**Kick-off: large-format 3D printer**

Our prototyping service works in workshops on customers' sites. We print housings and patterns in PLA, and glue anything bigger than a desktop printer can make. We will therefore build our own large-format printer, five a year. Our own fitters will service it on site with hand tools.

What it must do:
- Print 600 x 600 x 600 mm from 1.75 mm filament, with two filaments in one print. A print weighs up to 10 kg.
- Travel at 150 mm/s in both horizontal directions, and make height moves at 8 mm/s.
- Heat nozzles to 260 °C, and the bed to 90 °C within 20 minutes.
- Run from one 230 V, 10 A socket, drawing at most 1,750 W.
- Print for days unattended. It must pause when a filament runs out, and nothing may drop when the power fails.
- Lay a 0.3 mm first layer over the whole bed without levelling by hand before each job.
- Let one operator take a finished print to a bench without tools, from a height of 650 to 1,000 mm.
- Carry two spools, each up to 200 mm across and 50 mm wide. Jobs come by SD card or USB.
- Give the operator a latching stop that cuts all drives and heaters.

Moving it: made ready for a move, it rolls through a doorway 1.1 m wide and 2.0 m high. It weighs at most 75 kg. For the van it splits into loads no higher than 1.3 m. It works indoors at 15 to 30 °C.

Our shop mills, turns, welds, saws, cuts and folds sheet, and prints in filament and resin. Suppliers cast, mould, forge, extrude, grind, coat, wind springs and assemble circuit boards.

---

**1. Loads that settle the layout**

I allow 20 kg for the bed and its carrier, so with a 10 kg print the lift carries 30 kg, or 294 N. Bridge and head together I take as 3.5 kg. The 1.1 m doorway limits the width.

**2. The bed only rises; the head does the travelling**

- A bed that slides front to back sweeps 620 + 600 = 1,220 mm of depth, and shakes a tall, heavy print at every move.
- A fixed bed under a rising gantry sends every sideways jerk of the head through the slender vertical guides.
- So the bed moves in height only, and a bridge carries the head above it. The frame is 840 x 800 mm.

PLA needs no heated chamber, so the frame stays open.

**3. A bolted frame on a separate trolley**

A welded frame would need its guide seats machined afterwards. Sawn 20 mm T-slot bar bolts together and can be adjusted on site. The base beams are 80 mm high, which makes room for the electrics, and the gantry beams are 40 mm. Laser-cut 3.04 mm plates brace both outer faces of each corner.

The trolley's top is at 600 mm. This puts the lowered print surface at 752 mm, and lets the printer go into the van by itself after two tie plates come off.

**4. Three screws lift and level**

Two screws cannot correct a tilt from front to back, and a fourth would fight the other three. Three define a plane, and a touch probe on the head measures it.

- Worst case: the whole 10 kg stands on the front left corner. By moments about the three screws, the left one then carries 188 N.
- Available: 0.3 N m on a 2 mm lead at one third efficiency gives 2π x 0.3 / 0.002 / 3 = 314 N per screw.
- Speed: 8 mm/s is 240 rpm.
- Holding: the lead angle is about 5°, so the screws lock if friction exceeds 0.09.

Each screw stands between two 10 mm hardened rods. A 10 N side push on the bed, shared by six rods with 635 mm between their supports, bends them 0.09 mm even with hinged ends.

Carrier travel is 606 mm. The last 3 mm lies above the nozzle tips, and the bed's four springs can give 4 mm before they are solid.

**5. One plate stays, one leaves**

If the heated plate left with the print, its mains cable would have to be unplugged each time. So a 7.6 mm heater plate stays on its springs, and a 6.05 mm build plate slides off it to the front. Both are aluminium, ground on both faces. V notches and pins locate the build plate, and two spring clips hold its front edge.

The two plates weigh 14 kg. A 1,400 W mat heats them by 70 K in 14 x 900 x 70 / 1,400 = 630 s, before losses.

**6. A bridge driven at both ends**

The Y rails stand 820 mm apart, and a belt on one side only would skew the bridge. A cross shaft would couple two belts, but could not square the bridge. I use a motor and a home switch on each side, so that homing squares it.

With 20-tooth pulleys, 0.35 N m / 6.37 mm = 55 N per motor. Accelerating 3.5 kg at 3 m/s² needs 10.5 N, so one side alone would do. 150 mm/s is 225 rpm. The X axis uses the same motor, pulley and 9 mm belt.

**7. Two feeders on the head**

Feeders on the frame would save about 0.5 kg on the head, but would have to push the filament through 1.2 m of tube. The belts have force to spare, so the feeders ride on the head.

Each 11 mm wheel pushes with 0.2 / 0.0055 = 36 N. A 22 N spring on a lever presses the filament with 22 x 36.5 / 15.5 = 52 N. Each lever has its own spring, so one side grips with the other empty.

The nozzles are 39 mm apart. The bed is centred under the left one, which reaches the whole print area.

**8. Mains below, moving cables guided**

The power supply, relay and control board lie between a tray and a deck in the base. A solid-state relay switches the bed heater. The live wire passes the stop button before it reaches the 24 V supply and the relay. Tray, deck, heater plate and carrier have earth wires.

The head's loom runs through two drag chains, and a retractile cable follows the bed. At the control board, plugs for 5 V sensors and 24 V devices have different pitches, so they cannot be swapped. Each filament passes a run-out switch, and a PTFE tube then guides it to the head.

**9. Making five a year**

- *Bars:* sawn; only the carrier's four outer bars and the front and rear base beams need drilling or tapping.
- *Flat plates:* laser-cut, with threads tapped on the drill press. The lift's ledges and top plates are 4.76 mm, enough for nearly six turns of M5. Only the cable trough and the chain shelf are folded.
- *Bridge end plates:* steel, because the Y home switches sense them.
- *Mounts, clamps and boxes:* filament prints, as five sets a year do not justify moulds. ABS goes next to motors and nozzles, PETG elsewhere. Boxes with mains inside are flame-retardant ABS.
- *Wheels, sleeves and rollers:* turned.
- *Bought:* motors, screws, rails, bearings, belts, hot ends, fans, power supply, relay, switches, drag chains and castors.

**10. Assembly and service**

1. Load the bars with slot nuts; build the trolley.
2. Build the base with its tray, and tie it to the trolley.
3. Fit the ledges with the lift motors. Set the gantry beams level on gauge bars.
4. Slide in the carrier, then push rods and screws in from above.
5. Fit the deck and the heated bed.
6. Fit rails, Y motors, bridge and belts.
7. Close the top frame; fit cradle, boxes and, with the deck off again, the wiring.
8. Test the earth, then level and probe.

Missed slot nuts roll in from the face. A hatch in the deck gives access to the bed's plugs. Screws in printed parts take a thread lock that is safe for plastics. Some screw lengths differ little, so they are bagged by step.

**11. Check against the brief**

- *Build volume:* met with one filament, by the left nozzle (610 x 610 mm of travel, 603 mm high). Missed with two: the right nozzle reaches only 565 mm of the width. With the 5 mm that the left one now has to spare at each end, both need 600 + 39 + 10 = 649 mm of travel, so bridge and frame must become 40 mm wider (1,024 mm at the doorway), with the bed centred between the nozzles. The X rail, belt, cable trough and drag chain have to be worked out anew for that travel.
- *10 kg print:* met by calculation. The drive has 314 N against 188 N. The whole 10 kg on the front left corner loads its spring with about 40 N from the plates and 90 N from the print. A preload of 119 N would give way, so each spring is pressed 5.1 mm at 29.7 N/mm, to 151 N; the rest is a margin, as those loads are estimates. With the side screws 55 mm ahead of the bed's centre, the same print would pull the rear screw up with 31 N and tip the bed. They stand 120 mm ahead, where the rear screw still carries 12 N. That is enough down to 10 x 300 / 120 - 10 = 15 kg of bed and carrier. The front cross rail under the deck lies 50 mm ahead of the side screws, clear of their motors. The thrust passes from screw to bearing by M3 set screws, whose grip is to be tested.
- *Speeds:* met by calculation; the motors run open loop, so a lost step goes unnoticed. Trial runs over days must show that none is lost, or the drives need encoders.
- *Bed at 90 °C in 20 minutes, nozzles at 260 °C:* to be tested, including the printed air ducts beside the nozzles.
- *Power:* not shown yet. With 8 A drawn at 24 V and a supply efficiency of 0.88, both estimates, the total is 1,400 + 192 / 0.88 = 1,620 W. A mat just over 9% above its rating would use up the 130 W left below 1,750 W, so its tolerance has to be agreed with the supplier, and the draw measured.
- *Days unattended at 15 to 30 °C, run-out pause, and bed holding without power:* to be tested.
- *First layer:* to be tested. I estimate 0.15 mm of sag empty and 0.17 mm more under 10 kg; with 496 mm between the side screws and the rear one, it may be more. Even 0.15 mm is half the layer, so the sag has to be worked out for this span, and the controller must follow the shape that the probe finds. The probe sits 42 mm in front of the nozzles, and cannot reach the last 37 mm at the rear or 15 mm at the left. The wider bridge will cover the left; the rear needs 37 mm more Y travel, or a probe as much nearer the nozzles. The idle nozzle hangs at the same height as the working one and may mark the print; unless trial prints come out clean, it needs a lift.
- *Taking out a print:* met for smaller prints, without tools, at 752 mm. Missed for full-size ones, which need a table that is still to be designed. A 600 mm tall print passes 3 mm under the front beam, and one of full width must be steered left past the control box. Plate and print together weigh about 17 kg. The far end would drop as it leaves the heater plate, so a wheeled table with brakes must take it over there, on two rails outside the handles, which hang 14 mm below the plate. Its frame has to be worked out so that it clears the castors and leaves the stop button in reach.
- *Spools:* met; two need 100 mm of the 116 mm rollers, and at 200 mm across they clear the cradle's foot by 81 mm. They share the rollers, so one may drag the other; each must get its own. The filament bends to about R25 before its sensor, which old PLA may not survive, so the eyes must be moved to allow a wider bend.
- *SD card and USB:* met, on the control box.
- *Stop:* met by the wiring. Under the right gantry beam the button would face right, 100 mm behind the front, and the operator would have to reach round the post. So it sits on the front base beam, 650 mm above the floor, and faces the operator.
- *Doorway:* met, at 984 mm wide with the castors turned out and 1,758 mm high. The guide tubes arch higher, and are unplugged first.
- *Van:* met; the printer alone is 1,160 mm high.
- *Mass:* estimated at 60 to 65 kg; to be weighed.
- *Service with hand tools:* met for units that are screwed, clipped or plugged. The heater mat is glued on, and is changed together with its plate.
- *Earth of posts and gantry:* relies on ordinary screwed joints through coated faces; to be tested, and joints that fail must get serrated nuts, with toothed washers under the screw heads where a plate is painted. A stop button up there would bring mains with it, and call for an earth wire and serrated nuts. On the front base beam, which the tray's serrated nuts earth, it keeps mains out of posts and gantry.

**12. Still too narrow for two filaments**

The model that follows has neither the wider bridge and frame nor the table for full-size prints, and must not be released without both. It also still lacks the probe's full reach, separate rollers for each spool and the moved filament eyes.

design.py (build123d, millimetres) builds the pieces and their assembly, and ends with product, the parts list, where each made piece names the folder of its shop programs. Its other words: bodies: what moves as one, the first standing still; joins: how the copies of a body hold; joints: a tree, each at 0 in the pose drawn; stops: copies that meet at the end of a range; couples: gears, screws, belts and cables; springs: their two ends; cables: drawn only; order: each copy with the way it comes from, and how far; show: about six seconds of the product at work; carries: the load of its use; yearly: how many are made in a year; spec: the ratings, loads, sizes and flows of such a product; drives: what moves each axis; tools: tool points with their payload. Part 1 of 5:

FILE: design.py
"""Q600: a 600 x 600 x 600 filament printer with two extruders, on its trolley."""

import math
from contextlib import contextmanager

from build123d import *


# ---------------------------------------------------------------- sizes
# Stock plate
PLATE, THICK, SHOE_T, TRAY_T, TROUGH_T, DECK_T = 3.04, 4.76, 12.7, 1.9, 1.52, 2.28
HEATER_STOCK, HEATER_T, BUILD_STOCK, BUILD_T = 7.94, 7.6, 6.35, 6.05  # as rolled, and as ground on both faces
CLEAR = {3: 3.4, 4: 4.5, 5: 5.5}
PILOT = {2.2: 1.7, 2.9: 2.3, 3.5: 2.8}  # for tapping screws in plastic
WASHER_T = {3: 0.5, 5: 1}
NUT_SLOT = (5.7, 2.6, 3.3)  # for a captive M3 nut: width, thickness, depth past the screw
EAR, SINK_D = 5, 10.5  # printed wall under an M5 head, and its counterbore
LEAD_IN = 0.5  # chamfer on shaft ends and bores
GLAND_THREAD, GLAND_NUT = 16, (22, 5)  # M16 cable gland for 4.5 to 10; its nut across flats, and high
COUPLING_THREAD, COUPLING_CORE, TUBE_D, TUBE_SEAT, TUBE_COUPLING_L = 6, 5, 4, 7, 13.5  # PC4-M6 push-fit coupling for the PTFE guide tubes; depth of its thread

# T-slot profile, 20 series, slot 6
GRID, CORE_D, PROFILE_R = 20, 4.2, 1.5
SLOT = [(3.1, 0), (3.1, 1.8), (5.5, 1.8), (5.5, 3.4), (2.8, 6.1)]  # half width, depth
VOID = [(8.2, 2.7), (6.2, 2.7), (2.8, 6.1)]
HALF = GRID / 2

# Frame
WIDTH, DEPTH = 840, 800
CASTOR_H, STAND_TOP, FOOT_H, GANTRY_TOP, FRAME_TOP = 120, 600, 10, 1395, 1570
BASE_Z = STAND_TOP + FOOT_H
BASE_TOP, GANTRY_Z = BASE_Z + 4 * GRID, GANTRY_TOP - 2 * GRID
POST_X, POST_Y = WIDTH / 2 - HALF, DEPTH / 2 - HALF
RAIL_L, SIDE_L = WIDTH - 2 * GRID, DEPTH - 2 * GRID
LEG_Z = CASTOR_H + SHOE_T
POST_L, LEG_L = FRAME_TOP - BASE_Z, STAND_TOP - LEG_Z
STEM_D, STEM_L, WHEEL_D, WHEEL_W, TRAIL = 10, 12, 100, 28, 32
GUSSET = 3 * GRID
CORNER_HOLES = [(10, 10), (30, 10), (50, 10), (10, 30), (10, 50)]
STRAP_HOLES = [(u, v) for u in (10, 30, 50) for v in (10, 30)]
BASE_HOLES = [(u, v) for u in (10, 50) for v in (10, 30, 50, 70)] + [(30, 10), (30, 70)]
TIE_HOLES = [(u, v) for u in (10, 50) for v in (10, 30 + FOOT_H)]
SHOE_HOLES = [(40, 10), (53, 10), (10, 40), (10, 53)]
GUSSET_OUTLINE = [(0, 0), (GUSSET, 0), (GUSSET, GRID), (GRID, GUSSET), (0, GUSSET)]
FOOT_HOLES = [(40, 10), (10, 40)]
DUCT_H, DUCT_WALL, DUCT_MITRE = 14, 1, 60

# Z stations. In a station x points out to the beam and y runs along it.
Z_INSET, SIDE_Z_Y, ROD_Y, ROD_D = 34, -140, 110, 10  # the side screws stand 120 ahead of the bed's centre, so that no print tips it
LEDGE_IN, STATION_HALF = 24, 135
LEDGE_TOP, TOP_PLATE_Z = BASE_TOP + THICK, GANTRY_Z - THICK
SCREW_X, SCREW_Y = POST_X - Z_INSET, POST_Y - Z_INSET
SIDE_LEDGE_BOLTS, REAR_LEDGE_BOLTS, TOP_PLATE_BOLTS = (-300, -150, 0, 300), (-280, -70, 70, 280), (-110, 0, 110)
BEARER_Y, BEARER_BOLT_X = (-190, 270), 380
LEDGE_WAY = (16, 20)  # cable notches at a ledge's ends
LEDGE_GAP = 0.5  # between a side ledge and each post
SHF_HOLE, SHF_H, SHF_FLANGE, SHF_PINCH = 16, 10, 5, 12  # SHF10
KFL_HOLE, KFL_H, KFL_FLANGE, KFL_SET = 18.5, 13, 4.5, 10.8  # KFL08
BUSH_D, BUSH_L, BUSH_FLANGE, BUSH_HOLE, BUSH_GRIP = 19, 29, 6, 14.5, 1.9  # LMH10UU
NUT_D, NUT_FLANGE, NUT_HOLES = 10.2, 3.5, [(8, 0), (0, 8), (-8, 0), (0, -8)]  # Tr8x2 flange nut
SCREW_D, LEAD, SCREW_Z, SCREW_L = 8, 2, 678, 675
COUPLING_L, COUPLING_SETS = 25, (4, 21)
ROD_L = math.floor(GANTRY_Z - LEDGE_TOP)

# NEMA 17 steppers
NEMA, NEMA_PILOT, NEMA_PITCH, SHAFT_D, SHAFT_FLAT = 42.3, 22, 31, 5, 2
NEMA_HOLES = [(i * NEMA_PITCH / 2, j * NEMA_PITCH / 2) for i in (-1, 1) for j in (-1, 1)]
BELT_MOTOR, Z_MOTOR, FEED_MOTOR = (48, 24), (40, 18), (34, 22)  # body and shaft lengths
STOOL_H = 36 - THICK
Z_MOTOR_Z = BASE_TOP - STOOL_H

# Bed. Heights count from the underside of the carrier.
BED, BED_X, BED_Y, PRINT_AREA, FILM_T = 620, -20, -20, 600, 0.5
CARRIER_W, CARRIER_Z = 690, 1074
BED_FRONT, BED_REAR = BED_Y - BED / 2, BED_Y + BED / 2
CARRIER_SIDE_X, CARRIER_END_Y = CARRIER_W / 2 - HALF, BED / 2 - HALF
WING_IN, WING_OUT, WING_TOP = 268, 18, GRID + THICK
WING_BOLTS = [(CARRIER_SIDE_X, BED_Y + y) for y in (-CARRIER_END_Y, -260, -95, 95, 260, CARRIER_END_Y)] + [(300, BED_Y + y) for y in (-CARRIER_END_Y, 0, CARRIER_END_Y)]
ADJUSTERS = [(i * 280, BED_Y + j * 190) for i in (-1, 1) for j in (-1, 1)]
BED_SPRING = dict(wire=2, outer=15, active_coils=2.5, free_length=20.1, fitted_length=15)  # 151 N each, against 130 N with the whole print on one corner
SPRING_POCKET_D, SPRING_POCKET = BED_SPRING["outer"] + 0.5, 5  # in the heater plate's underside
HEATER_Z = WING_TOP + BED_SPRING["fitted_length"] - SPRING_POCKET
BUILD_Z = HEATER_Z + HEATER_T
BED_TOP = BUILD_Z + BUILD_T + FILM_T
MAT_T, INSULATION_T, BED_EARTH, BED_LEAD, MAT_BLOCK = 1.5, 5, (-200, 90), (-249, 14), (28, 24, 18)
BED_CABLE, CLIP_T, CLIP_REACH = 9, 2, 11.5  # a P-clip holds it this far from its screw
BED_CLIP_X, CARRIER_EARTH_X = -185, -205  # behind the middle bar
PIN_D, PIN_L, PIN_HOLE, PIN_X = 4, 12, 3.97, 250
BED_PINS, FRONT_PIN = [(BED_X + i * PIN_X, BED_REAR - 5.5) for i in (-1, 1)], (BED_X - PIN_X, BED_FRONT + 7)
NOTCHES, GUIDE_EAR, EAR_MOUTH, FRONT_MOUTH = (4.2, 5.2), (50, 18), 28, 13  # the left notches locate, the right one only stops
PLATE_CLIP_X, PLATE_CLIP_T = 283, 0.4  # thinner than the print sheet, so the nozzles pass over
HANDLE_X, HANDLE_L, HANDLE_W, HANDLE_H, HANDLE_PITCH = 207, 110, 24, 14, 70
HANDLE_Y = BED_FRONT - HANDLE_W / 2 - 1
HANDLE_HOLES = [(BED_X + i * HANDLE_X + j * HANDLE_PITCH / 2, HANDLE_Y) for i in (-1, 1) for j in (-1, 1)]
CARRIER_LOW = LEDGE_TOP + SHF_H - (WING_TOP + BUSH_FLANGE - BUSH_L)
CARRIER_HIGH = TOP_PLATE_Z - SHF_H - WING_TOP - BUSH_FLANGE

# MGN12H guides and GT2 belts
GUIDE_L, GUIDE_W, GUIDE_H, GUIDE_GRIP, GUIDE_PITCH, GUIDE_HOLES = 654, 12, 8, 3.5, 25, 26
GUIDE_SCREWS = [(k - (GUIDE_HOLES - 1) / 2) * GUIDE_PITCH for k in (0, 4, 9, 16, 21, 25)]
BLOCK_L, BLOCK_W, BLOCK_H = 45.4, 27, 13
BLOCK_HOLES = [(i * 10, j * 10) for i in (-1, 1) for j in (-1, 1)]
TEETH, BELT_PITCH, PULLEY_D, BELT_W, BELT_T, BELT_Z = 20, 2, 12.22, 9, 1.4, 1425
BELT_OUT = PULLEY_D / 2 + BELT_T
PULLEY_MID, PULLEY_SET, IDLER_L, SPACER_H = 6.8, 16, 13, 6
JAW_T, JAW_W, JAW_H, JAW_HOLE, JAW_GAP, JAW_TOOTH = 5, 24, 23, 7.5, 0.5, 0.5
TRAVEL = 610
Y_BELT_X, Y_MOTOR_Y, Y_IDLER_Y, X_PULLEY_X = 378, -352, 369, 350
IDLER_SHIFT, JACK_L, JACK_DROP, JACK_NUT = 3, 12, 5, 9  # a Y idler slides so far each way, pushed by its jack screw
PILLAR_L, PILLAR_STUD = 30, 4  # the X motor stands on four pillars
END_PLATE_Z = GANTRY_TOP + BLOCK_H
END_PLATE_TOP = END_PLATE_Z + THICK
MOTOR_Z, IDLER_Z = END_PLATE_TOP + STOOL_H, END_PLATE_TOP + SPACER_H
END_PLATE_IN, END_PLATE_OUT, END_PLATE_HALF = TRAVEL / 2 + BLOCK_L / 2, 424, 22
BRIDGE_L, BRIDGE_BOLTS, X_RAIL_Z = 784, (337, 368), END_PLATE_Z - HALF
SENSOR = (28, 12, 7)  # flat inductive switch, 4 mm on steel
SENSOR_HOLE, X_SENSOR_X, Y_SENSOR_Z = 17, 337, 1405
SENSOR_POCKET = SENSOR[2] + 0.5  # a Y switch faces the edge of the steel end plate, 1.2 away at the hard stop
TARGET_D, TARGET_X, TARGET_GAP = 6, -40, 1.5  # the head's steel pin runs over the X switch 8 before the hard stop
MOTOR_WALL = 5.4
MOUNT_BOLTS = [(352, -POST_Y), (388, -POST_Y), (POST_X, -350)]
IDLER_MOUNT_BOLTS = [(POST_X, 365), (386, POST_Y)]

# Head. Its origin lies between the nozzle tips.
HEAD_X, NOZZLE_Y, OVERTRAVEL = -170, 150, 3  # the bed can rise so far past the nozzle tips, and its springs give as much
NOZZLE_Z = CARRIER_HIGH + BED_TOP - OVERTRAVEL
HEAD_HALF, HEAD_FRONT, HEAD_BACK, HEAD_TOP = 48, -13, 14, 136
FEED_X, FEED_Z, FEED_D, FEED_L, FEED_SET, FILAMENT = 26, 108, 11, 12, 9, 1.75
NOZZLE_X = FEED_X - FEED_D / 2 - FILAMENT / 2
PIVOT_X, PIVOT_Z = FEED_X - NEMA_PITCH / 2, FEED_Z - NEMA_PITCH / 2
PINCH_D, PINCH_W = 10, 4  # bearing 623
PINCH_X = NOZZLE_X - FILAMENT / 2 - PINCH_D / 2
LEVER_HALF, LEVER_W, LEVER_L, LEVER_SEAT, SLEEVE_D, SLEEVE_BORE, ROOM_FLOOR = 4.5, 21, 56, 3, 5, 3.2, 11
FEED_SPRING = dict(wire=0.9, outer=7, active_coils=8, free_length=26, fitted_length=20)  # one for each lever: 22 N, and 52 N at the roller
FEED_SPRING_Y, FEED_SPRING_Z, LEVER_ARM_Z = 5.5, 129, 24  # the springs pass each other, each beside the other lever's arm
SPRING_X = PIVOT_X - LEVER_HALF + LEVER_SEAT  # a spring's end in its lever
SPRING_SEAT = dict(flange=3, pilot_d=4.8, pilot=2.5, socket_d=3.2, socket=2)
TENSION_L, TENSION_NUT_X = 20, 27  # the screw behind each seat
RIB_HALF, RIB_TOP, PIN_SEAT = 3.5, 121, 2.98
FILAMENT_WAY, FUNNEL_D, TUBE_BOSS, TUBE_SOCKET = 2.3, 5, (12, 7), 14
LEVER_SWING = math.degrees(math.atan2(PIVOT_X - RIB_HALF, RIB_TOP - PIVOT_Z) - math.asin(LEVER_HALF / math.hypot(PIVOT_X - RIB_HALF, RIB_TOP - PIVOT_Z)))
GROOVE = [(16, 62.8, 65.8), (12, 65.8, 71.8), (16, 71.8, 75.5)]  # groove mount: diameter, from, to
BODY_Z, CAP_TOP, CAP_HALF, CAP_T, CAP_HOLES = GROOVE[0][1], 81, 32.6, 5, [(-5.5, 72), (5.5, 72)]
SINK_Z, BREAK_D, BREAK_L, BREAK_Z = 32.3, 7, 15, 27.3  # M7 heat break, long enough to leave the heater's leads 7 under the fins
FAN_X, FAN_Z, FAN_HOLE = 16.5, 46, 12
PROBE_Y, PROBE_Z, PROBE_HOLE, BRACKET_T = -42, 45, 9, 5
BLOWER_X, BLOWER_Y, BLOWER_Z, BLOWER_HOLE = 38, -7, BODY_Z - 20, 17.5
BLOWER_GAP = 0.5  # over a blower, which sits on its duct's mouth
JET_ANGLE, JET_X, JET_Z, JET_GAP, AIR_Y = 20, 30, 1.1, 3.3, (-21.5, 9)  # each duct blows down at its own nozzle's tip, under the sock
HEAD_SCREWS = [(i * (FEED_X + u), FEED_Z + v) for i in (-1, 1) for u, v in NEMA_HOLES if u > 0 or v < 0]
HOLDER_HOLES, HOLDER_T, HOLDER_HALF, LOOM_Z = (122, 130), 7.5, 12, 1520
LOOM_D = 9  # 31 loose FEP cores of 1.15 pack to 7.3, in a braid
HEAD_PLUG, HEAD_PLUG_Y, HEAD_PLUG_HOLES = (40, 16, 12), -20, [(0, -4.2), (0, 4.2)]
BRIDGE_PLUG, BRIDGE_PLUG_X = (30, 32, 25), 200
HEAD_PLATE_Y = HEAD_BACK + THICK
BEAM_OFFSET = HEAD_PLATE_Y + BLOCK_H + HALF
BEAM_Y, BEAM_MID = NOZZLE_Y + BEAM_OFFSET, BED_Y + BEAM_OFFSET
Y_STOP_FRONT, Y_STOP_REAR = BEAM_MID - TRAVEL / 2 - BLOCK_L / 2, BEAM_MID + TRAVEL / 2 + BLOCK_L / 2

# Cable trough on the bridge
TROUGH_X, TROUGH_Y, TROUGH_Z, TROUGH_H, TROUGH_LIP, TROUGH_R = (-395, 190), (-8, 66), 1497, 38, 9, 2
SADDLE_T, SADDLE_H, SADDLE_HOLES = 9, 29, (-15, -24)
SHORT_SADDLE, LONG_SADDLE = dict(x=-274, left=34, right=34), dict(x=36, left=134, right=44)
TROUGH_SCREWS, TROUGH_SCREW_Y, STUD_D = (-24, 24), 20, 4  # flush studs, which the chain slides over
LOOM_Y, RISER_Y, LOOM_WAY = 28, 46, 25  # behind the beam, and up through the trough by a hole that passes its plug
TROUGH_POST_Z = END_PLATE_Z - 2 * GRID

# Drag chains 10 x 20, R28: for X on its side in the trough, for Y upright on a shelf between the right posts.
CHAIN, CHAIN_ROOM, CHAIN_R, CHAIN_PITCH = (14, 27), (10, 20), 28, 20
CHAIN_END, CHAIN_FOOT, CHAIN_SOLE, CHAIN_HOLES = 10, 30, 7.5, (15, 25)  # an end bracket: its link, its foot, the foot's face from the middle
X_CHAIN = dict(links=22, fixed=-34, moving=-20, lying=10)  # where its ends are on the bridge and the head, and what of its fixed strand always lies straight
Y_CHAIN = dict(links=24, fixed=86, moving=4, lying=60)
X_CHAIN_Z, X_CHAIN_Y, BRACKET_LIFT = TROUGH_Z + TROUGH_T + CHAIN[1] / 2, sum(TROUGH_Y) / 2, 1.5
X_FIXED_Y, X_MOVING_Y, X_BRACKET_Z = TROUGH_Y[1] - TROUGH_T - CHAIN_SOLE, X_CHAIN_Y - CHAIN_R + BRACKET_LIFT, X_CHAIN_Z + BRACKET_LIFT
LANE_Z, LANE_W, LANE_Y, LANE_LIP, LANE_H, LANE_BOLT = 1462, CHAIN[1] + 0.6, (-326, 350), 12, 30, 20
Y_CHAIN_X, Y_CHAIN_Z = WIDTH / 2 - LANE_W / 2, LANE_Z + CHAIN[0] / 2 + CHAIN_R
PAD_NUT, LOOM_RISE_X, MAST_X, MAST_Y = 3, 345, (378, 388), (14, 34)  # a bracket's nuts lie this deep in a print

# Deck and what lies on and under it
DECK_HALF, DECK_FRONT, DECK_REAR, DECK_TOP = SCREW_X - LEDGE_IN - 0.5, -388, SCREW_Y - LEDGE_IN - 0.5, BASE_TOP + DECK_T
DECK_BOLTS = [(i * 300, y) for i in (-1, 1) for y in BEARER_Y]
HOOD_Y, HOOD, BAY_FAN_HOLES = -250, (88, 104, 12), [(i * 25, j * 25) for i in (-1, 1) for j in (-1, 1)]
KNOB_Y, KNOB_D, KNOB_H, KNOB_STEM, KNOB_NECK = -62, 56, 10, 24, 4
COVER_AT, COVER, COVER_HOLES = (214, 185), (208, 110, 9), [(i * 90, j * 40) for i in (-1, 1) for j in (-1, 1)]
HATCH, CLINCH_HOLE, DECK_EARTH = (156, 88), 5.4, (0, -351)
GLAND_AT, GLAND_WALL, HUMP = (14, 30, 20.5), 3, (54, 29, 35.5)
BOARD_AT, BOARD, BOARD_T = (0, -230), (200, 120), 1.6
BOARD_HOLES = [(x, y) for x in (-95, 0, 95) for y in (-55, 55)]
MOTOR_PLUGS = {name: (-80 + 23 * k, 46) for k, name in enumerate(("Y1", "Z1", "Z2", "X", "E1", "E2", "Z3", "Y2"))}
SWITCHED_PLUGS = {"SINK_FAN": (14, -52), "BAY_FAN": (25, -52), "BLOWER": (37, -52), "BED": (49, -52), "HEAT1": (63, -52), "HEAT2": (79, -52)}
SENSOR_PLUGS = {name: (x, -52) for name, x in (("Y_HOME", -84), ("Y2_HOME", -71), ("X_HOME", -58), ("PROBE", -44), ("RUNOUT", -30), ("RUNOUT2", -18))}
SENSOR_PLUGS |= {name: (-84 + 11 * k, -32) for k, name in enumerate(("T1", "T2", "T_BED"))}
SUPPLY_PLUG, PANEL_HEADER = (93, -5), (-60, 0)
SUPPLY_AT, SUPPLY_HOLES = (-130, 160), [(i * 75, j * 25) for i in (-1, 1) for j in (-1, 1)]
RELAY_AT, RELAY_HOLE, TERMINALS_AT, TERMINALS_HOLE, EARTH_AT = (130, 130), 23.8, (190, 252), 38, (300, 252)
BAY_PLUG_AT, BED_PLUG_AT, PAIR_PLUG_AT, PAIR_PLUG_HOLE = (20, -110), (255, 215), (255, 165), 17  # for the loom, the bed's mains and its thermistor
POLES = range(-21, 22, 14)  # live, neutral, earth, live behind the stop button
TRAY_BOLTS = [(x, j * POST_Y) for x in (-260, 0, 260) for j in (-1, 1)] + [(i * POST_X, y) for i in (-1, 1) for y in (-200, 200)]
POWER_AT, POWER_BOX, POWER_BOLTS, MAINS_WAY = (220, BASE_Z + 35), (100, 60, 40), [(-42, -5), (42, -5)], 11
INLET_HOLE, BOX_WALL, POWER_FACE = 20, 3, 5

# Stop box, on the front base beam. Its origin lies on the beam's face, over the hole for its flex.
STOP_AT, STOP_BOX, STOP_BOLTS = (300, BASE_Z + 2 * GRID), (100, 60, 60), [(-40, -HALF), (40, HALF)]

# Control box. x runs to the right, y up, z toward the user.
PANEL_AT, PANEL, LID_T = (349, 1332), (138, 132, 30), 3
PANEL_BOLTS = [(-49, GANTRY_TOP - HALF - PANEL_AT[1]), (-49, GANTRY_Z + HALF - PANEL_AT[1]), (POST_X - PANEL_AT[0], -32)]
LID_HOLES = [(i * 63, j * 60) for i in (-1, 1) for j in (-1, 1)]
PANEL_BOARD, PANEL_BOARD_Z = (-65.5, 65.5, -61, 40), 11
PANEL_BOARD_HOLES = [(-60, -48), (60, -48), (-60, 34), (60, 34), (0, -55)]
SCREEN_AT, SCREEN, DISPLAY_Z = (-18, -10), (74, 40), 20
DISPLAY_HOLES = [(SCREEN_AT[0] + i * 44, SCREEN_AT[1] + j * 32.5) for i in (-1, 1) for j in (-1, 1)]
DIAL_AT, DIAL_D, DIAL_H, SD_Y, USB_Y, PANEL_PLUG, DISPLAY_PLUG = (17, -52.5), 16, 12, -10, -8, (0, 6), (-18, 34)

# Spool cradle and filament box on the top rear rail
CRADLE_X, CRADLE_FOOT, CRADLE_BOLT, CHEEK_T = -268, (96, 124, 14), 30, 8
CHEEK = [(48, 0), (88, 160), (77, 168), (66, 150), (62, 188), (50, 188), (44, 150), (0, 160)]
CHEEK_WINDOWS = [[(8, 22), (42, 22), (14, 62)], [(46, 32), (54, 66), (22, 66)], [(7, 78), (38, 78), (46, 114), (68, 116), (72, 137), (7, 146)]]
ROLLER_X, ROLLER_Z, ROLLER_D, ROLLER_L, ROLLER_BORE, AXLE_D = 56, 95, 30, 116, 14, 8
SEAT_D, SEAT_L = 21.92, 7  # bearing 608
FILAMENT_BOX, FILAMENT_FLANGE, FILAMENT_BOLT = (116, 50, 145), (156, 18), 68
GUIDE_X, GUIDE_Y, SHELF_Z, RUNOUT_Z, RUNOUT_HOLES = 26, 11, 52, 88, [(-10, -16), (10, 16)]
SPIGOT_D, SPIGOT_L, EYE_D, EYE_L, OUTLET_D, OUTLET_L, GUIDE_BORE = 8, 6, 22, 10, 14, 29, 5
SPIGOT_SEAT = SPIGOT_D - 0.05

X, Y, Z = Vector(1, 0, 0), Vector(0, 1, 0), Vector(0, 0, 1)
ON_FACE = (Align.CENTER, Align.CENTER, Align.MIN)
CUT = Mode.SUBTRACT


# ---------------------------------------------------------------- features
def block(x0, x1, y0, y1, z0, z1, mode=Mode.ADD):
    with Locations(((x0 + x1) / 2, (y0 + y1) / 2, (z0 + z1) / 2)):
        Box(abs(x1 - x0), abs(y1 - y0), abs(z1 - z0), mode=mode)


def boss(points, d, length, way=Z, mode=Mode.ADD):
    with Locations(*[Plane(point, z_dir=way) for point in points]):
        Cylinder(d / 2, length, align=ON_FACE, mode=mode)


def bore(points, d, depth, way=Z):
    boss(points, d, depth, way, CUT)


def countersink(points, size, way):
    with Locations(*[Plane(point, z_dir=way) for point in points]):
        Cone(1.12 * size, size / 2, 0.62 * size, align=ON_FACE, mode=CUT)


def funnel(points, d, to, depth, way):
    with Locations(*[Plane(point, z_dir=way) for point in points]):
        Cone(d / 2, to / 2, depth, align=ON_FACE, mode=CUT)


def lead_in(points, d, way):
    funnel(points, d + 2 * LEAD_IN, d, LEAD_IN, way)


def level(points, z):
    return [(x, y, z) for x, y in points]


def outline(points, plane=Plane.XY, radius=0):
    with BuildSketch(plane) as sketch:
        with BuildLine():
            Polyline(points, close=True)
        make_face()
        if radius:
            fillet(sketch.vertices(), radius)
    return sketch.sketch


def box_points(x0, x1, y0, y1):
    return [(x0, y0), (x1, y0), (x1, y1), (x0, y1)]


def mirrored(points):
    """A half outline on +x, closed by its image."""
    return points + [(-x, y) for x, y in reversed(points) if x]


def flat_plate(points, thick, holes, radius=3):
    """Laser-cut plate; holes by diameter. Tapped holes have their thread's diameter."""
    with BuildPart() as plate:
        extrude(outline(points, radius=radius), thick, dir=Z)
        for d, centres in holes.items():
            bore(level(centres, 0), d, thick)
    return plate.part


def turned(points):
    with BuildPart() as part:
        revolve(outline(points, Plane.XZ), Axis.Z)
    return part.part


def sleeve(d, hole, length):
    return turned(box_points(hole / 2, d / 2, 0, length))


def shaft_profile(d, length, chamfer=LEAD_IN):
    return [(d / 2 - chamfer, 0), (d / 2, chamfer), (d / 2, length - chamfer), (d / 2 - chamfer, length)]


def shaft(d, length, chamfer=LEAD_IN):
    return turned([(0, 0), *shaft_profile(d, length, chamfer), (0, length)])


def other_hand(part):
    with BuildPart() as image:
        add(mirror(part, Plane.YZ, mode=Mode.PRIVATE))
    return image.part


# ---------------------------------------------------------------- profiles
def profile_cores(cells):
    return [(0, (k - (cells - 1) / 2) * GRID) for k in range(cells)]


def profile_outline(cells):
    slot = [(-w, d) for w, d in SLOT] + SLOT[::-1]
    top = cells * HALF
    half = [(w, d - top) for w, d in slot] + [(HALF, -top)]
    half += [(HALF - d, y + w) for _, y in profile_cores(cells) for w, d in slot] + [(HALF, top)]
    return half + [(-x, -y) for x, y in half]


def profile_voids(cells):
    void = mirrored(VOID)
    void += [(-x, -y) for x, y in void]
    return [[(x, y + core + HALF) for x, y in void] for _, core in profile_cores(cells)[:-1]]


def profile_bar(cells, length):
    with BuildPart() as bar:
        with BuildSketch() as section:
            add(outline(profile_outline(cells)))
            fillet([v for v in section.vertices() if abs(v.X) == HALF and abs(v.Y) == cells * HALF], PROFILE_R)
            for void in profile_voids(cells):
                add(outline(void), mode=CUT)
            with Locations(*profile_cores(cells)):
                Circle(CORE_D / 2, mode=CUT)
        extrude(amount=length, dir=Z)
    return bar.part


def make_post():
    return profile_bar(1, POST_L)


def make_leg():
    return profile_bar(1, LEG_L)


def make_rail():
    return profile_bar(1, RAIL_L)


def make_side_rail():
    return profile_bar(1, SIDE_L)


def make_beam():
    return profile_bar(2, RAIL_L)


def make_side_beam():
    return profile_bar(2, SIDE_L)


def make_base_front():
    with BuildPart() as beam:
        add(profile_bar(4, RAIL_L))
        bore([(-HALF, 0, RAIL_L / 2 + STOP_AT[0])], MAINS_WAY, GRID, X)  # flex to the stop button
    return beam.part


def make_base_side():
    return profile_bar(4, SIDE_L)


def make_base_rear():
    with BuildPart() as beam:
        add(profile_bar(4, RAIL_L))
        bore([(-HALF, 0, RAIL_L / 2 + POWER_AT[0])], MAINS_WAY, GRID, X)  # mains lead
    return beam.part


def make_bridge_beam():
    return profile_bar(2, BRIDGE_L)


CARRIER_JOINTS, CARRIER_THREAD = (HALF, CARRIER_W - HALF), 13


def make_carrier_end():
    with BuildPart() as bar:
        add(profile_bar(1, CARRIER_W))
        bore([(-HALF, 0, z) for z in CARRIER_JOINTS], CLEAR[5], GRID, X)
    return bar.part


def make_carrier_side():
    """Its core is tapped M5 at both ends."""
    length = BED - 2 * GRID
    with BuildPart() as bar:
        add(profile_bar(1, length))
        bore([(0, 0, 0), (0, 0, length - CARRIER_THREAD)], 5, CARRIER_THREAD)
    return bar.part


def make_carrier_middle():
    return profile_bar(1, CARRIER_W - 2 * GRID)


LOOM_DUCT_SHORT = 18
DUCT_L = GANTRY_Z - LEDGE_TOP - 2 - GRID * math.tan(math.radians(DUCT_MITRE))
DUCT = mirrored([(2, DUCT_WALL), (HALF - DUCT_WALL, DUCT_WALL), (HALF - DUCT_WALL, DUCT_H - DUCT_WALL)])
DUCT += [(-x, y) for x, y in mirrored([(2, -3.4), (2.8, -3.4), (3.6, -1.85), (3, -1.85), (3, 0), (HALF, 0), (HALF, DUCT_H)])]


def make_post_duct():
    """Its hooks snap into the slot; the mitred ends let the cables out on the +x side."""
    rise = HALF * math.tan(math.radians(DUCT_MITRE))
    with BuildPart() as duct:
        extrude(outline(DUCT), DUCT_L, dir=Z, both=True)
        side = [(-HALF, -DUCT_L / 2 - rise), (HALF, -DUCT_L / 2 + rise), (HALF, DUCT_L / 2 - rise), (-HALF, DUCT_L / 2 + rise)]
        extrude(outline(side, Plane.XZ), GRID, both=True, mode=Mode.INTERSECT)
    return duct.part


def make_loom_duct():
    """Cut square at the top, where the loom arches out."""
    with BuildPart() as duct:
        add(make_post_duct())
        block(-GRID, GRID, -GRID, GRID, DUCT_L / 2 - LOOM_DUCT_SHORT, DUCT_L, CUT)
    return duct.part


# ---------------------------------------------------------------- frame plates
def make_corner_plate():
    return flat_plate(GUSSET_OUTLINE, PLATE, {CLEAR[5]: CORNER_HOLES})


def make_castor_shoe():
    """Lies under a leg and its two beams, and takes the castor's M10 stem.."""
    return flat_plate(GUSSET_OUTLINE, SHOE_T, {CLEAR[5]: SHOE_HOLES, STEM_D: [(HALF, HALF)]})


def make_strap_plate():
    return flat_plate(box_points(0, GUSSET, 0, 2 * GRID), PLATE, {CLEAR[5]: STRAP_HOLES})


def make_base_plate():
    return flat_plate(box_points(0, GUSSET, 0, 4 * GRID), PLATE, {CLEAR[5]: BASE_HOLES})


def make_tie_plate():
    return flat_plate(box_points(0, GUSSET, 0, 2 * GRID + FOOT_H), PLATE, {CLEAR[5]: TIE_HOLES})


def make_foot():
    """z points down; the tongues sit in the trolley's top slots."""
    with BuildPart() as foot:
        extrude(outline([(0, 0), (GUSSET, 0), (GUSSET, GRID), (GRID, GRID), (GRID, GUSSET), (0, GUSSET)], radius=1.5), FOOT_H, dir=Z)
        block(48, 58, 7.1, 12.9, FOOT_H, FOOT_H + 2)
        block(7.1, 12.9, 48, 58, FOOT_H, FOOT_H + 2)
        bore(level(FOOT_HOLES, 0), CLEAR[5], FOOT_H)
        bore(level(FOOT_HOLES, EAR), SINK_D, FOOT_H)
    return foot.part


# ---------------------------------------------------------------- Z stations and deck
SUPPORT_HOLES = [(k * SHF_HOLE, j * ROD_Y) for j in (-1, 1) for k in (-1, 1)]
BEARING_HOLES = [(0, -KFL_HOLE), (0, KFL_HOLE)]


def ledge(points, bolts):
    return flat_plate(points, THICK, {CLEAR[5]: bolts, 5: SUPPORT_HOLES, 4: BEARING_HOLES, CLEAR[3]: NEMA_HOLES, SCREW_D + 2: [(0, 0)]})


def make_side_ledge():
    front, rear, out, beam = -SIDE_L / 2 - SIDE_Z_Y, SIDE_L / 2 - SIDE_Z_Y, Z_INSET + HALF, Z_INSET - HALF
    wide, long = LEDGE_WAY
    points = [(-LEDGE_IN, front), (beam - wide, front), (beam - wide, front + long), (beam, front + long), (beam, front + LEDGE_GAP), (out, front + LEDGE_GAP),
              (out, rear - LEDGE_GAP), (beam, rear - LEDGE_GAP), (beam, rear - long), (beam - wide, rear - long), (beam - wide, rear), (-LEDGE_IN, rear)]
    return ledge(points, [(Z_INSET, y - SIDE_Z_Y) for y in SIDE_LEDGE_BOLTS] + [(BEARER_BOLT_X - SCREW_X, y - SIDE_Z_Y) for y in BEARER_Y])


def make_rear_ledge():
    return ledge(box_points(-LEDGE_IN, Z_INSET + HALF, -DECK_HALF, DECK_HALF), [(Z_INSET, y) for y in REAR_LEDGE_BOLTS])


def make_top_plate():
    holes = {CLEAR[5]: [(Z_INSET, y) for y in TOP_PLATE_BOLTS], 5: SUPPORT_HOLES, 4: BEARING_HOLES, ROD_D + 0.5: [(0, -ROD_Y), (0, 0), (0, ROD_Y)]}
    return flat_plate(box_points(-LEDGE_IN, Z_INSET + HALF, -STATION_HALF, STATION_HALF), THICK, holes)


def make_guide_rod():
    return shaft(ROD_D, ROD_L)


def make_motor_stool():
    """Holds a NEMA 17 off a plate, with room for its coupling.."""
    with BuildPart() as stool:
        extrude(outline(box_points(-19.5, 19.5, -21, 21), radius=2), STOOL_H, dir=Z)
        block(-20, 20, -11.5, 11.5, EAR, STOOL_H, CUT)
        bore([(0, 0, 0)], NEMA_PILOT + 0.4, EAR)
        bore(level(NEMA_HOLES, 0), CLEAR[3], STOOL_H)
        for j in (-1, 1):  # room for the tips of the bearing's screws
            block(-2.5, 2.5, j * (KFL_HOLE - 2.5), j * 21, STOOL_H - 2, STOOL_H, CUT)
    return stool.part


def shifted(points, by):
    return [(x + by[0], y + by[1]) for x, y in points]


def make_deck():
    """The lid of the mains bay: earthed sheet metal, with a hatch over the bed's plugs."""
    holes = {CLEAR[5]: DECK_BOLTS + [(0, KNOB_Y)], 56: [(0, HOOD_Y)], CLEAR[4]: shifted(BAY_FAN_HOLES, (0, HOOD_Y)) + [DECK_EARTH], CLINCH_HOLE: shifted(COVER_HOLES, COVER_AT)}
    with BuildPart() as deck:
        add(flat_plate(box_points(-DECK_HALF, DECK_HALF, DECK_FRONT, DECK_REAR), DECK_T, holes))
        with BuildSketch(), Locations(COVER_AT):
            RectangleRounded(*HATCH, 10)
        extrude(amount=DECK_T, mode=CUT)
    return deck.part


def make_fan_hood():
    wide, long, high = HOOD
    with BuildPart() as hood:
        extrude(outline(box_points(-wide / 2, wide / 2, -long / 2, long / 2), radius=6), high, dir=Z)
        chamfer(hood.edges().group_by(Axis.Z)[-1], 4)
        extrude(outline(box_points(4 - wide / 2, wide / 2 - 4, 4 - long / 2, long / 2 - 4), radius=3), high - 2.5, dir=Z, mode=CUT)
        with Locations((0, long / 2 - 1.5, 0)), GridLocations(11, 0, 7, 1):  # air inlets
            Box(8, 6, 7, align=ON_FACE, mode=CUT)
        with Locations((1.5 - wide / 2, 0, 0)), GridLocations(0, 11, 1, 8):
            Box(6, 8, 7, align=ON_FACE, mode=CUT)
        boss(level(BAY_FAN_HOLES, 0), 9, high - 2)
        bore(level(BAY_FAN_HOLES, 0), PILOT[3.5], 9)
    return hood.part


KNOB = [(0, 0), (KNOB_STEM / 2, 0), (KNOB_STEM / 2, KNOB_NECK), (KNOB_D / 2, KNOB_NECK), (KNOB_D / 2, KNOB_H - 3), (KNOB_D / 2 - 3, KNOB_H), (0, KNOB_H)]


def make_deck_knob():
    with BuildPart() as knob:
        revolve(outline(KNOB, Plane.XZ), Axis.Z)
        bore([(0, 0, 0)], 5, KNOB_H)
    return knob.part


def make_cable_cover():
    """Closes the hatch, and comes off with the bed's cable."""
    (long, wide, high), (x, y, z), (hump, across, top) = COVER, GLAND_AT, HUMP
    flats, nut = GLAND_NUT[0] / 2 + 0.2, GLAND_WALL + GLAND_NUT[1] + 1
    with BuildPart() as cover:
        extrude(outline(box_points(-long / 2, long / 2, -wide / 2, wide / 2), radius=6), high, dir=Z)
        chamfer(cover.edges().group_by(Axis.Z)[-1], 2)
        extrude(outline([(x, 0), (x + hump, 0), (x + hump, high), (x + 28, top), (x, top)], Plane.XZ.offset(-y)), across / 2, both=True)
        extrude(outline([(x + nut, 0), (x + 47, 0), (x + 47, high + 1), (x + 29, z + 6.5), (x + nut, z + 6.5)], Plane.XZ.offset(-y)), 5, both=True, mode=CUT)
        block(x + GLAND_WALL, x + nut, y - flats, y + flats, 0, top - 2, CUT)  # holds the gland's nut
        bore([GLAND_AT], GLAND_THREAD + 0.3, GLAND_WALL, X)
        bore(level(COVER_HOLES, 0), CLEAR[4], high)
    return cover.part


TRAY_VENTS = [(-300 + 12 * k, y) for k in range(8) for y in (120, 190)]


def make_tray():
    x, y, notch = WIDTH / 2 - 2, DEPTH / 2 - 2, GUSSET - 1
    corner = [(x, y - notch), (x - 19, y - notch), (x - 19, y - 19), (x - notch, y - 19), (x - notch, y)]
    holes = {CLEAR[5]: TRAY_BOLTS, 4.2: shifted(BOARD_HOLES, BOARD_AT), CLEAR[4]: shifted(SUPPLY_HOLES, SUPPLY_AT) + TRAY_FITTINGS + [EARTH_AT]}
    with BuildPart() as tray:
        add(flat_plate(mirrored([(u, -v) for u, v in corner[::-1]] + corner), TRAY_T, holes, radius=2))
        with BuildSketch():
            with Locations(*TRAY_VENTS):
                SlotOverall(55, 4, rotation=90)
        extrude(amount=TRAY_T, mode=CUT)
    return tray.part


STRIP_HOLES, PAIR_PLUG_HOLES = [(-TERMINALS_HOLE, 0), (TERMINALS_HOLE, 0)], [(-PAIR_PLUG_HOLE, 0), (PAIR_PLUG_HOLE, 0)]
TRAY_FITTINGS = shifted([(0, -RELAY_HOLE), (0, RELAY_HOLE)], RELAY_AT) + shifted(PAIR_PLUG_HOLES, PAIR_PLUG_AT)
TRAY_FITTINGS += [hole for strip in (TERMINALS_AT, BAY_PLUG_AT, BED_PLUG_AT) for hole in shifted(STRIP_HOLES, strip)]


def make_main_board():
    return flat_plate(box_points(-BOARD[0] / 2, BOARD[0] / 2, -BOARD[1] / 2, BOARD[1] / 2), BOARD_T, {3.2: BOARD_HOLES}, radius=0)


def make_power_box():
    """Open toward the base beam.."""
    long, high, deep = POWER_BOX
    with BuildPart() as box:
        extrude(outline(box_points(-long / 2, long / 2, -high / 2, high / 2), radius=4), deep, dir=Z)
        chamfer(box.edges().group_by(Axis.Z)[-1], 1)
        block(16 - long / 2, long / 2 - 16, BOX_WALL - high / 2, high / 2 - BOX_WALL, 0, deep - POWER_FACE, CUT)
        screws = [(0, j * INLET_HOLE) for j in (-1, 1)]
        boss(level(screws, deep - 9), 9, 9)
        bore(level(screws, deep - 9), PILOT[2.9], 9)
        block(-23.7, 23.7, -14.2, 14.2, 0, deep, CUT)  # C14 inlet module, 47 x 28
        bore(level(POWER_BOLTS, 0), CLEAR[5], deep)
        bore(level(POWER_BOLTS, EAR), SINK_D, deep)
    return box.part


def make_stop_box():
    """Open toward the base beam, with a bolt ear on each side."""
    long, high, deep = STOP_BOX
    half = long / 2 - GRID
    with BuildPart() as box:
        extrude(outline(box_points(-long / 2, long / 2, -high / 2, high / 2), radius=3), EAR, dir=Z)
        extrude(outline(box_points(-half, half, -high / 2, high / 2), radius=3), deep, dir=Z)
        block(BOX_WALL - half, half - BOX_WALL, BOX_WALL - high / 2, high / 2 - BOX_WALL, 0, deep - BOX_WALL, CUT)
        bore([(0, 0, deep - BOX_WALL)], 22.4, BOX_WALL)  # 22 mm push button
        bore(level(STOP_BOLTS, 0), CLEAR[5], EAR)
    return box.part


# ---------------------------------------------------------------- bed
BUSH_HOLES = [(0, j * ROD_Y + k * BUSH_HOLE) for j in (-1, 1) for k in (-1, 1)]


def wing(points, bolts, more):
    return flat_plate(points, THICK, {CLEAR[5]: bolts, 4: BUSH_HOLES, 3: NUT_HOLES, BUSH_D + 0.3: [(0, -ROD_Y), (0, ROD_Y)], NUT_D + 0.3: [(0, 0)], **more})


def make_side_wing():
    origin = (-SCREW_X, -SIDE_Z_Y)
    inner, edge, front, rear = WING_IN - SCREW_X, CARRIER_W / 2 - SCREW_X, BED_FRONT - SIDE_Z_Y, BED_REAR - SIDE_Z_Y
    points = [(inner, front), (edge, front), (edge, -STATION_HALF - 40), (WING_OUT, -STATION_HALF), (WING_OUT, rear - 50), (edge, rear), (inner, rear)]
    return wing(points, shifted(WING_BOLTS, origin), {CLEAR[4]: shifted([p for p in ADJUSTERS if p[0] > 0], origin)})


def make_rear_wing():
    rail = BED_Y + CARRIER_END_Y - SCREW_Y
    return wing(box_points(rail - HALF, WING_OUT, -STATION_HALF, STATION_HALF), [(rail, y) for y in TOP_PLATE_BOLTS], {})


BED_OUTLINE = shifted(box_points(-BED / 2, BED / 2, -BED / 2, BED / 2), (BED_X, BED_Y))


def guide_notch(end, wide, straight, mouth, edge):
    """Leads a pin in from the edge, by a V and a straight run to its round end.."""
    x, y = end
    throat = y + math.copysign(straight, edge - y)
    with BuildSketch() as notch:
        add(outline(shifted(mirrored([(wide / 2, y), (wide / 2, throat), (mouth / 2, edge)]), (x, 0))))
        with Locations(end):
            Circle(wide / 2)
    return notch.sketch


def heater_blank():
    """Stiffer than the build plate, which therefore lies on it all over."""
    screws = ADJUSTERS + [BED_EARTH]
    with BuildPart() as plate:
        add(flat_plate(BED_OUTLINE, HEATER_T, {3.2: screws, PIN_HOLE: BED_PINS}, radius=8))
        extrude(guide_notch((FRONT_PIN[0], FRONT_PIN[1] + 0.5), NOTCHES[0], 2, FRONT_MOUTH, BED_FRONT), HEATER_T, dir=Z, mode=CUT)
        countersink(level(screws, HEATER_T), 3, -Z)
        lead_in(level(BED_PINS, HEATER_T), PIN_HOLE, -Z)
    return plate.part


def make_heater_plate():
    """Its pockets centre the bed's springs, and give them the length for the overtravel.."""
    with BuildPart() as plate:
        add(heater_blank())
        bore(level(ADJUSTERS, 0), SPRING_POCKET_D, SPRING_POCKET)
        lead_in(level(ADJUSTERS, 0), SPRING_POCKET_D, Z)
    return plate.part


def make_build_plate():
    """Slides in from the front: its rear notches find two pins, and its own pin finds the heater plate's notch."""
    tip, ear = HANDLE_Y - HANDLE_W / 2 + 2, BED_REAR + GUIDE_EAR[1]
    tabs = [(BED_X + i * HANDLE_X + u * (HANDLE_L / 2 - 8), y) for i in (-1, 1) for u, y in ((-1, BED_FRONT), (-1, tip), (1, tip), (1, BED_FRONT))]
    ears = [(x + u * GUIDE_EAR[0] / 2, y) for x, _ in BED_PINS[::-1] for u, y in ((1, BED_REAR), (1, ear), (-1, ear), (-1, BED_REAR))]
    with BuildPart() as plate:
        add(flat_plate(BED_OUTLINE[:1] + tabs + BED_OUTLINE[1:3] + ears + BED_OUTLINE[3:], BUILD_T, {4: HANDLE_HOLES, PIN_HOLE: [FRONT_PIN]}, radius=8))
        for (x, y), wide in zip(BED_PINS, NOTCHES):
            extrude(guide_notch((x, y + (wide - PIN_D) / 2), wide, 3, EAR_MOUTH, ear), BUILD_T, dir=Z, mode=CUT)
        lead_in(level([FRONT_PIN], 0), PIN_HOLE, Z)
    return plate.part


def make_handle():
    holes = [(j * HANDLE_PITCH / 2, 0) for j in (-1, 1)]
    with BuildPart() as handle:
        extrude(outline(box_points(-HANDLE_W / 2, HANDLE_W / 2, -HANDLE_H, 0), Plane.YZ, 3), HANDLE_L / 2, both=True)
        bore(level(holes, -HANDLE_H), CLEAR[4], HANDLE_H)
    return handle.part


def coil(spring):
    return sleeve(spring["outer"], spring["outer"] - 2 * spring["wire"], spring["fitted_length"])


def make_bed_spring():
    return coil(BED_SPRING)


# ---------------------------------------------------------------- Y and X axes
def make_right_motor_mount():
    """Its origin is the motor's axis, on top of the gantry beams. The motor's pilot takes the belt's pull."""
    origin, high = (-Y_BELT_X, -Y_MOTOR_Y), MOTOR_Z - GANTRY_TOP
    post, rear = POST_X - HALF - 0.5, Y_MOTOR_Y + 27
    points = [(343, -404), (post, -404), (post, -379.5), (POST_X + HALF, -379.5), (POST_X + HALF, Y_STOP_FRONT), (post - 2, Y_STOP_FRONT), (post - 2, rear), (355, rear), (355, -378), (343, -378)]
    sensor_x, stop = POST_X - Y_BELT_X, Y_STOP_FRONT - Y_MOTOR_Y
    with BuildPart() as mount:
        extrude(outline(shifted(points, origin), radius=1), high, dir=Z)
        block(-20, 19.5, -23, 30, 0, high - MOTOR_WALL, CUT)
        bore([(0, 0, high)], NEMA_PILOT + 0.2, MOTOR_WALL, -Z)
        lead_in([(0, 0, high)], NEMA_PILOT + 0.2, -Z)
        bore(level(NEMA_HOLES, high), CLEAR[3], MOTOR_WALL, -Z)
        bore(level(shifted(MOUNT_BOLTS, origin), 0), CLEAR[5], high)
        bore(level(shifted(MOUNT_BOLTS, origin), EAR), SINK_D, high)
        block(sensor_x - 6.3, sensor_x + 6.3, stop - SENSOR_POCKET, stop, Y_SENSOR_Z - GANTRY_TOP - 0.5, high, CUT)  # home switch
        bore([(sensor_x, stop - SENSOR_POCKET, Y_SENSOR_Z + SENSOR_HOLE - GANTRY_TOP)], PILOT[2.9], 9, -Y)
    return mount.part


def make_left_motor_mount():
    return other_hand(make_right_motor_mount())


IDLER_MOUNT_H = IDLER_Z - WASHER_T[5] - GANTRY_TOP

def make_right_idler_mount():
    """Its origin is the idler's axis. A jack screw pushes the idler's bolt along its slot, and keeps the belt's tension.."""
    origin, high, post = (-Y_BELT_X, -Y_IDLER_Y), IDLER_MOUNT_H, POST_X - HALF - 0.5
    points = [(368, Y_STOP_REAR + 5), (post - 4, Y_STOP_REAR + 5), (post - 4, Y_STOP_REAR), (POST_X + HALF, Y_STOP_REAR), (POST_X + HALF, 379.5), (post, 379.5), (post, DEPTH / 2), (368, DEPTH / 2)]
    with BuildPart() as mount:
        extrude(outline(shifted(points, origin), radius=1), high, dir=Z)
        with BuildSketch():
            SlotCenterToCenter(2 * IDLER_SHIFT, 5.3, rotation=90)
        extrude(amount=high, mode=CUT)
        bore([(0, 0, high - JACK_DROP)], CLEAR[3], GRID, -Y)
        block(-NUT_SLOT[0] / 2, NUT_SLOT[0] / 2, -JACK_NUT - NUT_SLOT[1], -JACK_NUT, high - JACK_DROP - NUT_SLOT[2], high, CUT)
        bore(level(shifted(IDLER_MOUNT_BOLTS, origin), 0), CLEAR[5], high)
        bore(level(shifted(IDLER_MOUNT_BOLTS, origin), EAR), SINK_D, high)
    return mount.part


def make_left_idler_mount():
    return other_hand(make_right_idler_mount())


def end_plate(holes):
    return flat_plate(box_points(END_PLATE_IN, END_PLATE_OUT, -END_PLATE_HALF, END_PLATE_HALF), THICK, {CLEAR[5]: [(x, 0) for x in BRIDGE_BOLTS], **holes})


def make_motor_end_plate():
    return end_plate({CLEAR[3]: shifted(BLOCK_HOLES, (POST_X, 0)) + shifted(NEMA_HOLES, (X_PULLEY_X, 0))})


X_SENSOR_Y = END_PLATE_HALF - SENSOR[1] / 2


def make_idler_end_plate():
    with BuildPart() as plate:
        add(end_plate({CLEAR[3]: shifted(BLOCK_HOLES, (POST_X, 0)), 3: [(X_SENSOR_X + SENSOR_HOLE, X_SENSOR_Y)]}))
        with BuildSketch():
            with Locations((X_PULLEY_X + 1.5, 0)):
                SlotCenterToCenter(5, CLEAR[5])  # the idler slides here to tension the belt
        extrude(amount=THICK, mode=CUT)
    return plate.part


CLAMP_FACE, CLAMP_T, CLAMP_SOLE = Y_BELT_X + BELT_OUT - POST_X, 10, 4
JAW_HOLES = [(0, -JAW_HOLE), (0, JAW_HOLE)]


def make_left_belt_clamp():
    """Its origin is the middle of the Y block, on the end plate."""
    face, back, belt = CLAMP_FACE, CLAMP_FACE + CLAMP_T, BELT_Z - END_PLATE_TOP
    with BuildPart() as clamp:
        extrude(outline([(face, -JAW_W / 2), (-15, -14), (3, -14), (3, 14), (-15, 14), (face, JAW_W / 2)]), CLAMP_SOLE, dir=Z)
        block(face, back, -JAW_W / 2, JAW_W / 2, 0, belt + JAW_H / 2)
        extrude(outline([(back, CLAMP_SOLE), (back + 16, CLAMP_SOLE), (back, belt + 8)], Plane.XZ), 6.8, both=True)
        block(back, 14, -3.4, 3.4, 1.2, belt + JAW_H, CUT)  # the driver's way to the jaw's screws
        bore(level(BLOCK_HOLES[:2], 0), CLEAR[3], CLAMP_SOLE)
        bore([(face, 0, belt + z) for _, z in JAW_HOLES], CLEAR[3], CLAMP_T, X)
    return clamp.part


def make_right_belt_clamp():
    """With a mast that rises inside the chain's shelf and carries the Y chain's moving end.."""
    (inner, outer), (front, rear) = [x - POST_X for x in MAST_X], MAST_Y
    side, foot, x, top = JAW_W / 2 - 1, 27, Y_CHAIN_X - POST_X, Y_CHAIN_Z + CHAIN_R - CHAIN_SOLE - END_PLATE_TOP
    back, tip = CLAMP_FACE + CLAMP_T, x + 7
    mast = [(CLAMP_FACE + 2, foot), (back, foot), (back, foot + 10), (outer, foot + 18), (outer, top - 8 - tip + outer), (tip, top - 8), (tip, top), (inner, top), (inner, foot + 10)]
    holes = [(x, Y_CHAIN["moving"] + u, top) for u in CHAIN_HOLES]
    with BuildPart() as clamp:
        add(make_left_belt_clamp())
        extrude(outline([(side, 0), (rear, foot), (rear, foot + 10), (front, foot + 10), (side - 8, BELT_Z - END_PLATE_TOP + JAW_H / 2)], Plane.YZ.offset(back)), CLAMP_T - 2, dir=-X)
        extrude(outline(mast, Plane.XZ.offset(-front)), rear - front, dir=Y)
        bore(holes, CLEAR[3], 9, -Z)
        for _, y, _ in holes:
            block(x - NUT_SLOT[2], tip, y - NUT_SLOT[0] / 2, y + NUT_SLOT[0] / 2, top - PAD_NUT - NUT_SLOT[1], top - PAD_NUT, CUT)
    return clamp.part


def make_x_belt_clamp():
    """z runs from the head plate to the belt.."""
    return flat_plate(box_points(-JAW_W / 2, JAW_W / 2, -JAW_H / 2, JAW_H / 2), BEAM_OFFSET - BELT_OUT - HEAD_PLATE_Y, {CLEAR[3]: JAW_HOLES}, radius=1)


def belt_jaw(hole):
    """Its teeth take both ends of the belt, and its lands stay off the clamp, so the screws squeeze.."""
    with BuildPart() as jaw:
        add(flat_plate(box_points(-JAW_W / 2, JAW_W / 2, -JAW_H / 2, JAW_H / 2), JAW_T + BELT_T, {hole: JAW_HOLES}, radius=1))
        block(-JAW_W, JAW_W, -BELT_W / 2 - 0.2, BELT_W / 2 + 0.2, 0, BELT_T, CUT)
        block(-JAW_W, JAW_W, -JAW_H, JAW_H, 0, JAW_GAP, CUT)
        with Locations((0, 0, BELT_T - JAW_TOOTH)), GridLocations(BELT_PITCH, 0, JAW_W // BELT_PITCH, 1):
            Box(BELT_PITCH / 2, BELT_W + 0.4, JAW_TOOTH, align=ON_FACE)
    return jaw.part


def make_x_belt_jaw():
    return belt_jaw(CLEAR[3])


def make_y_belt_jaw():
    return belt_jaw(PILOT[2.9])


SPACER_D, SPACER_BORE = 10, 5.3


def make_spacer():
    return sleeve(SPACER_D, SPACER_BORE, SPACER_H)


def make_trough_post():
    top = TROUGH_Z - SADDLE_T - TROUGH_POST_Z
    return flat_plate(box_points(-HALF, HALF, 0, top), THICK, {CLEAR[5]: [(0, HALF), (0, 3 * HALF)], 4.2: [(0, top + SADDLE_T + z) for z in SADDLE_HOLES]}, radius=2)


def saddle(left, right, x):
    with BuildPart() as part:
        extrude(outline(box_points(-left, right, TROUGH_Y[0], TROUGH_Y[1] - 2), radius=3), SADDLE_T, dir=-Z)
        extrude(outline(mirrored([(right - 3, -SADDLE_T), (right - 6, -SADDLE_H)]), Plane.XZ), HALF, dir=Y)
        bore([(0, HALF, z) for z in SADDLE_HOLES], PILOT[3.5], HALF, -Y)
        bore([(u, TROUGH_SCREW_Y, 0) for u in TROUGH_SCREWS], CLEAR[4], SADDLE_T, -Z)
    return part.part


def make_short_saddle():
    return saddle(**SHORT_SADDLE)


def make_long_saddle():
    with BuildPart() as part:
        add(saddle(**LONG_SADDLE))
        bore([(0, RISER_Y, 0)], LOOM_WAY + 0.4, SADDLE_T, -Z)
    return part.part


TROUGH_HOLES = [(s["x"] + u, TROUGH_SCREW_Y) for s in (SHORT_SADDLE, LONG_SADDLE) for u in TROUGH_SCREWS]


def channel(front, rear, lip, high, plane):
    """A folded U, by its outer sizes."""
    t = TROUGH_T
    with BuildSketch(plane) as section:
        Polygon((front, lip), (front, 0), (rear, 0), (rear, high), (rear - t, high), (rear - t, t), (front + t, t), (front + t, lip), align=None)
        fillet(section.vertices().group_by(Axis.Y)[1], TROUGH_R)
        fillet(section.vertices().group_by(Axis.Y)[0], TROUGH_R + t)
    return section.sketch


def make_trough():
    """The X chain rolls in it."""
    with BuildPart() as trough:
        extrude(channel(*TROUGH_Y, TROUGH_LIP, TROUGH_H, Plane.YZ.offset(TROUGH_X[0])), TROUGH_X[1] - TROUGH_X[0], dir=X)
        bore(level(TROUGH_HOLES, 0), STUD_D, TROUGH_T)
        bore([(LONG_SADDLE["x"], RISER_Y, 0)], LOOM_WAY, TROUGH_T)
        bore([(X_CHAIN["fixed"] + u, TROUGH_Y[1], X_BRACKET_Z - TROUGH_Z) for u in CHAIN_HOLES], CLEAR[3], TROUGH_T, -Y)
    return trough.part


LANE_SIDES, LANE_EAR = (-LANE_W - TROUGH_T, TROUGH_T), 10


def make_chain_shelf():
    """Its origin lies under its floor, in the frame's right face."""
    front, rear = [-y for y in LANE_Y]
    with BuildPart() as shelf:
        extrude(channel(*LANE_SIDES, LANE_LIP, LANE_H, Plane.YZ.offset(rear)), front - rear, dir=X)
        block(-DEPTH / 2, DEPTH / 2, 0, TROUGH_T, LANE_EAR, LANE_H)
        bore([(j * POST_Y, 0, LANE_BOLT) for j in (-1, 1)], CLEAR[5], TROUGH_T, Y)
        bore([(-Y_CHAIN["fixed"] - u, -LANE_W / 2, 0) for u in CHAIN_HOLES], CLEAR[3], TROUGH_T)
    return shelf.part


# ---------------------------------------------------------------- head
HEAD_BLOCK_HOLES = shifted(BLOCK_HOLES, (0, X_RAIL_Z - NOZZLE_Z))
TARGET_AT = (TARGET_X, END_PLATE_TOP + SENSOR[2] + TARGET_GAP + TARGET_D / 2 - NOZZLE_Z)
TARGET_SEAT = TARGET_D - 0.03
HEAD_JAW_HOLES = [(0, BELT_Z - NOZZLE_Z + j * JAW_HOLE) for j in (-1, 1)]


def make_head_plate():
    points = mirrored([(16, 27), (16, 58), (HEAD_HALF, 58), (HEAD_HALF, HEAD_TOP)])
    with BuildPart() as plate:
        holes = {CLEAR[3]: HEAD_BLOCK_HOLES + HEAD_SCREWS, 3: CAP_HOLES + HEAD_JAW_HOLES + [(0, z) for z in HOLDER_HOLES], TARGET_SEAT: [TARGET_AT]}
        add(flat_plate(points, THICK, holes, radius=2))
        countersink(level(HEAD_SCREWS, 0), 3, Z)
        lead_in(level([TARGET_AT], 0), TARGET_SEAT, Z)
    return plate.part
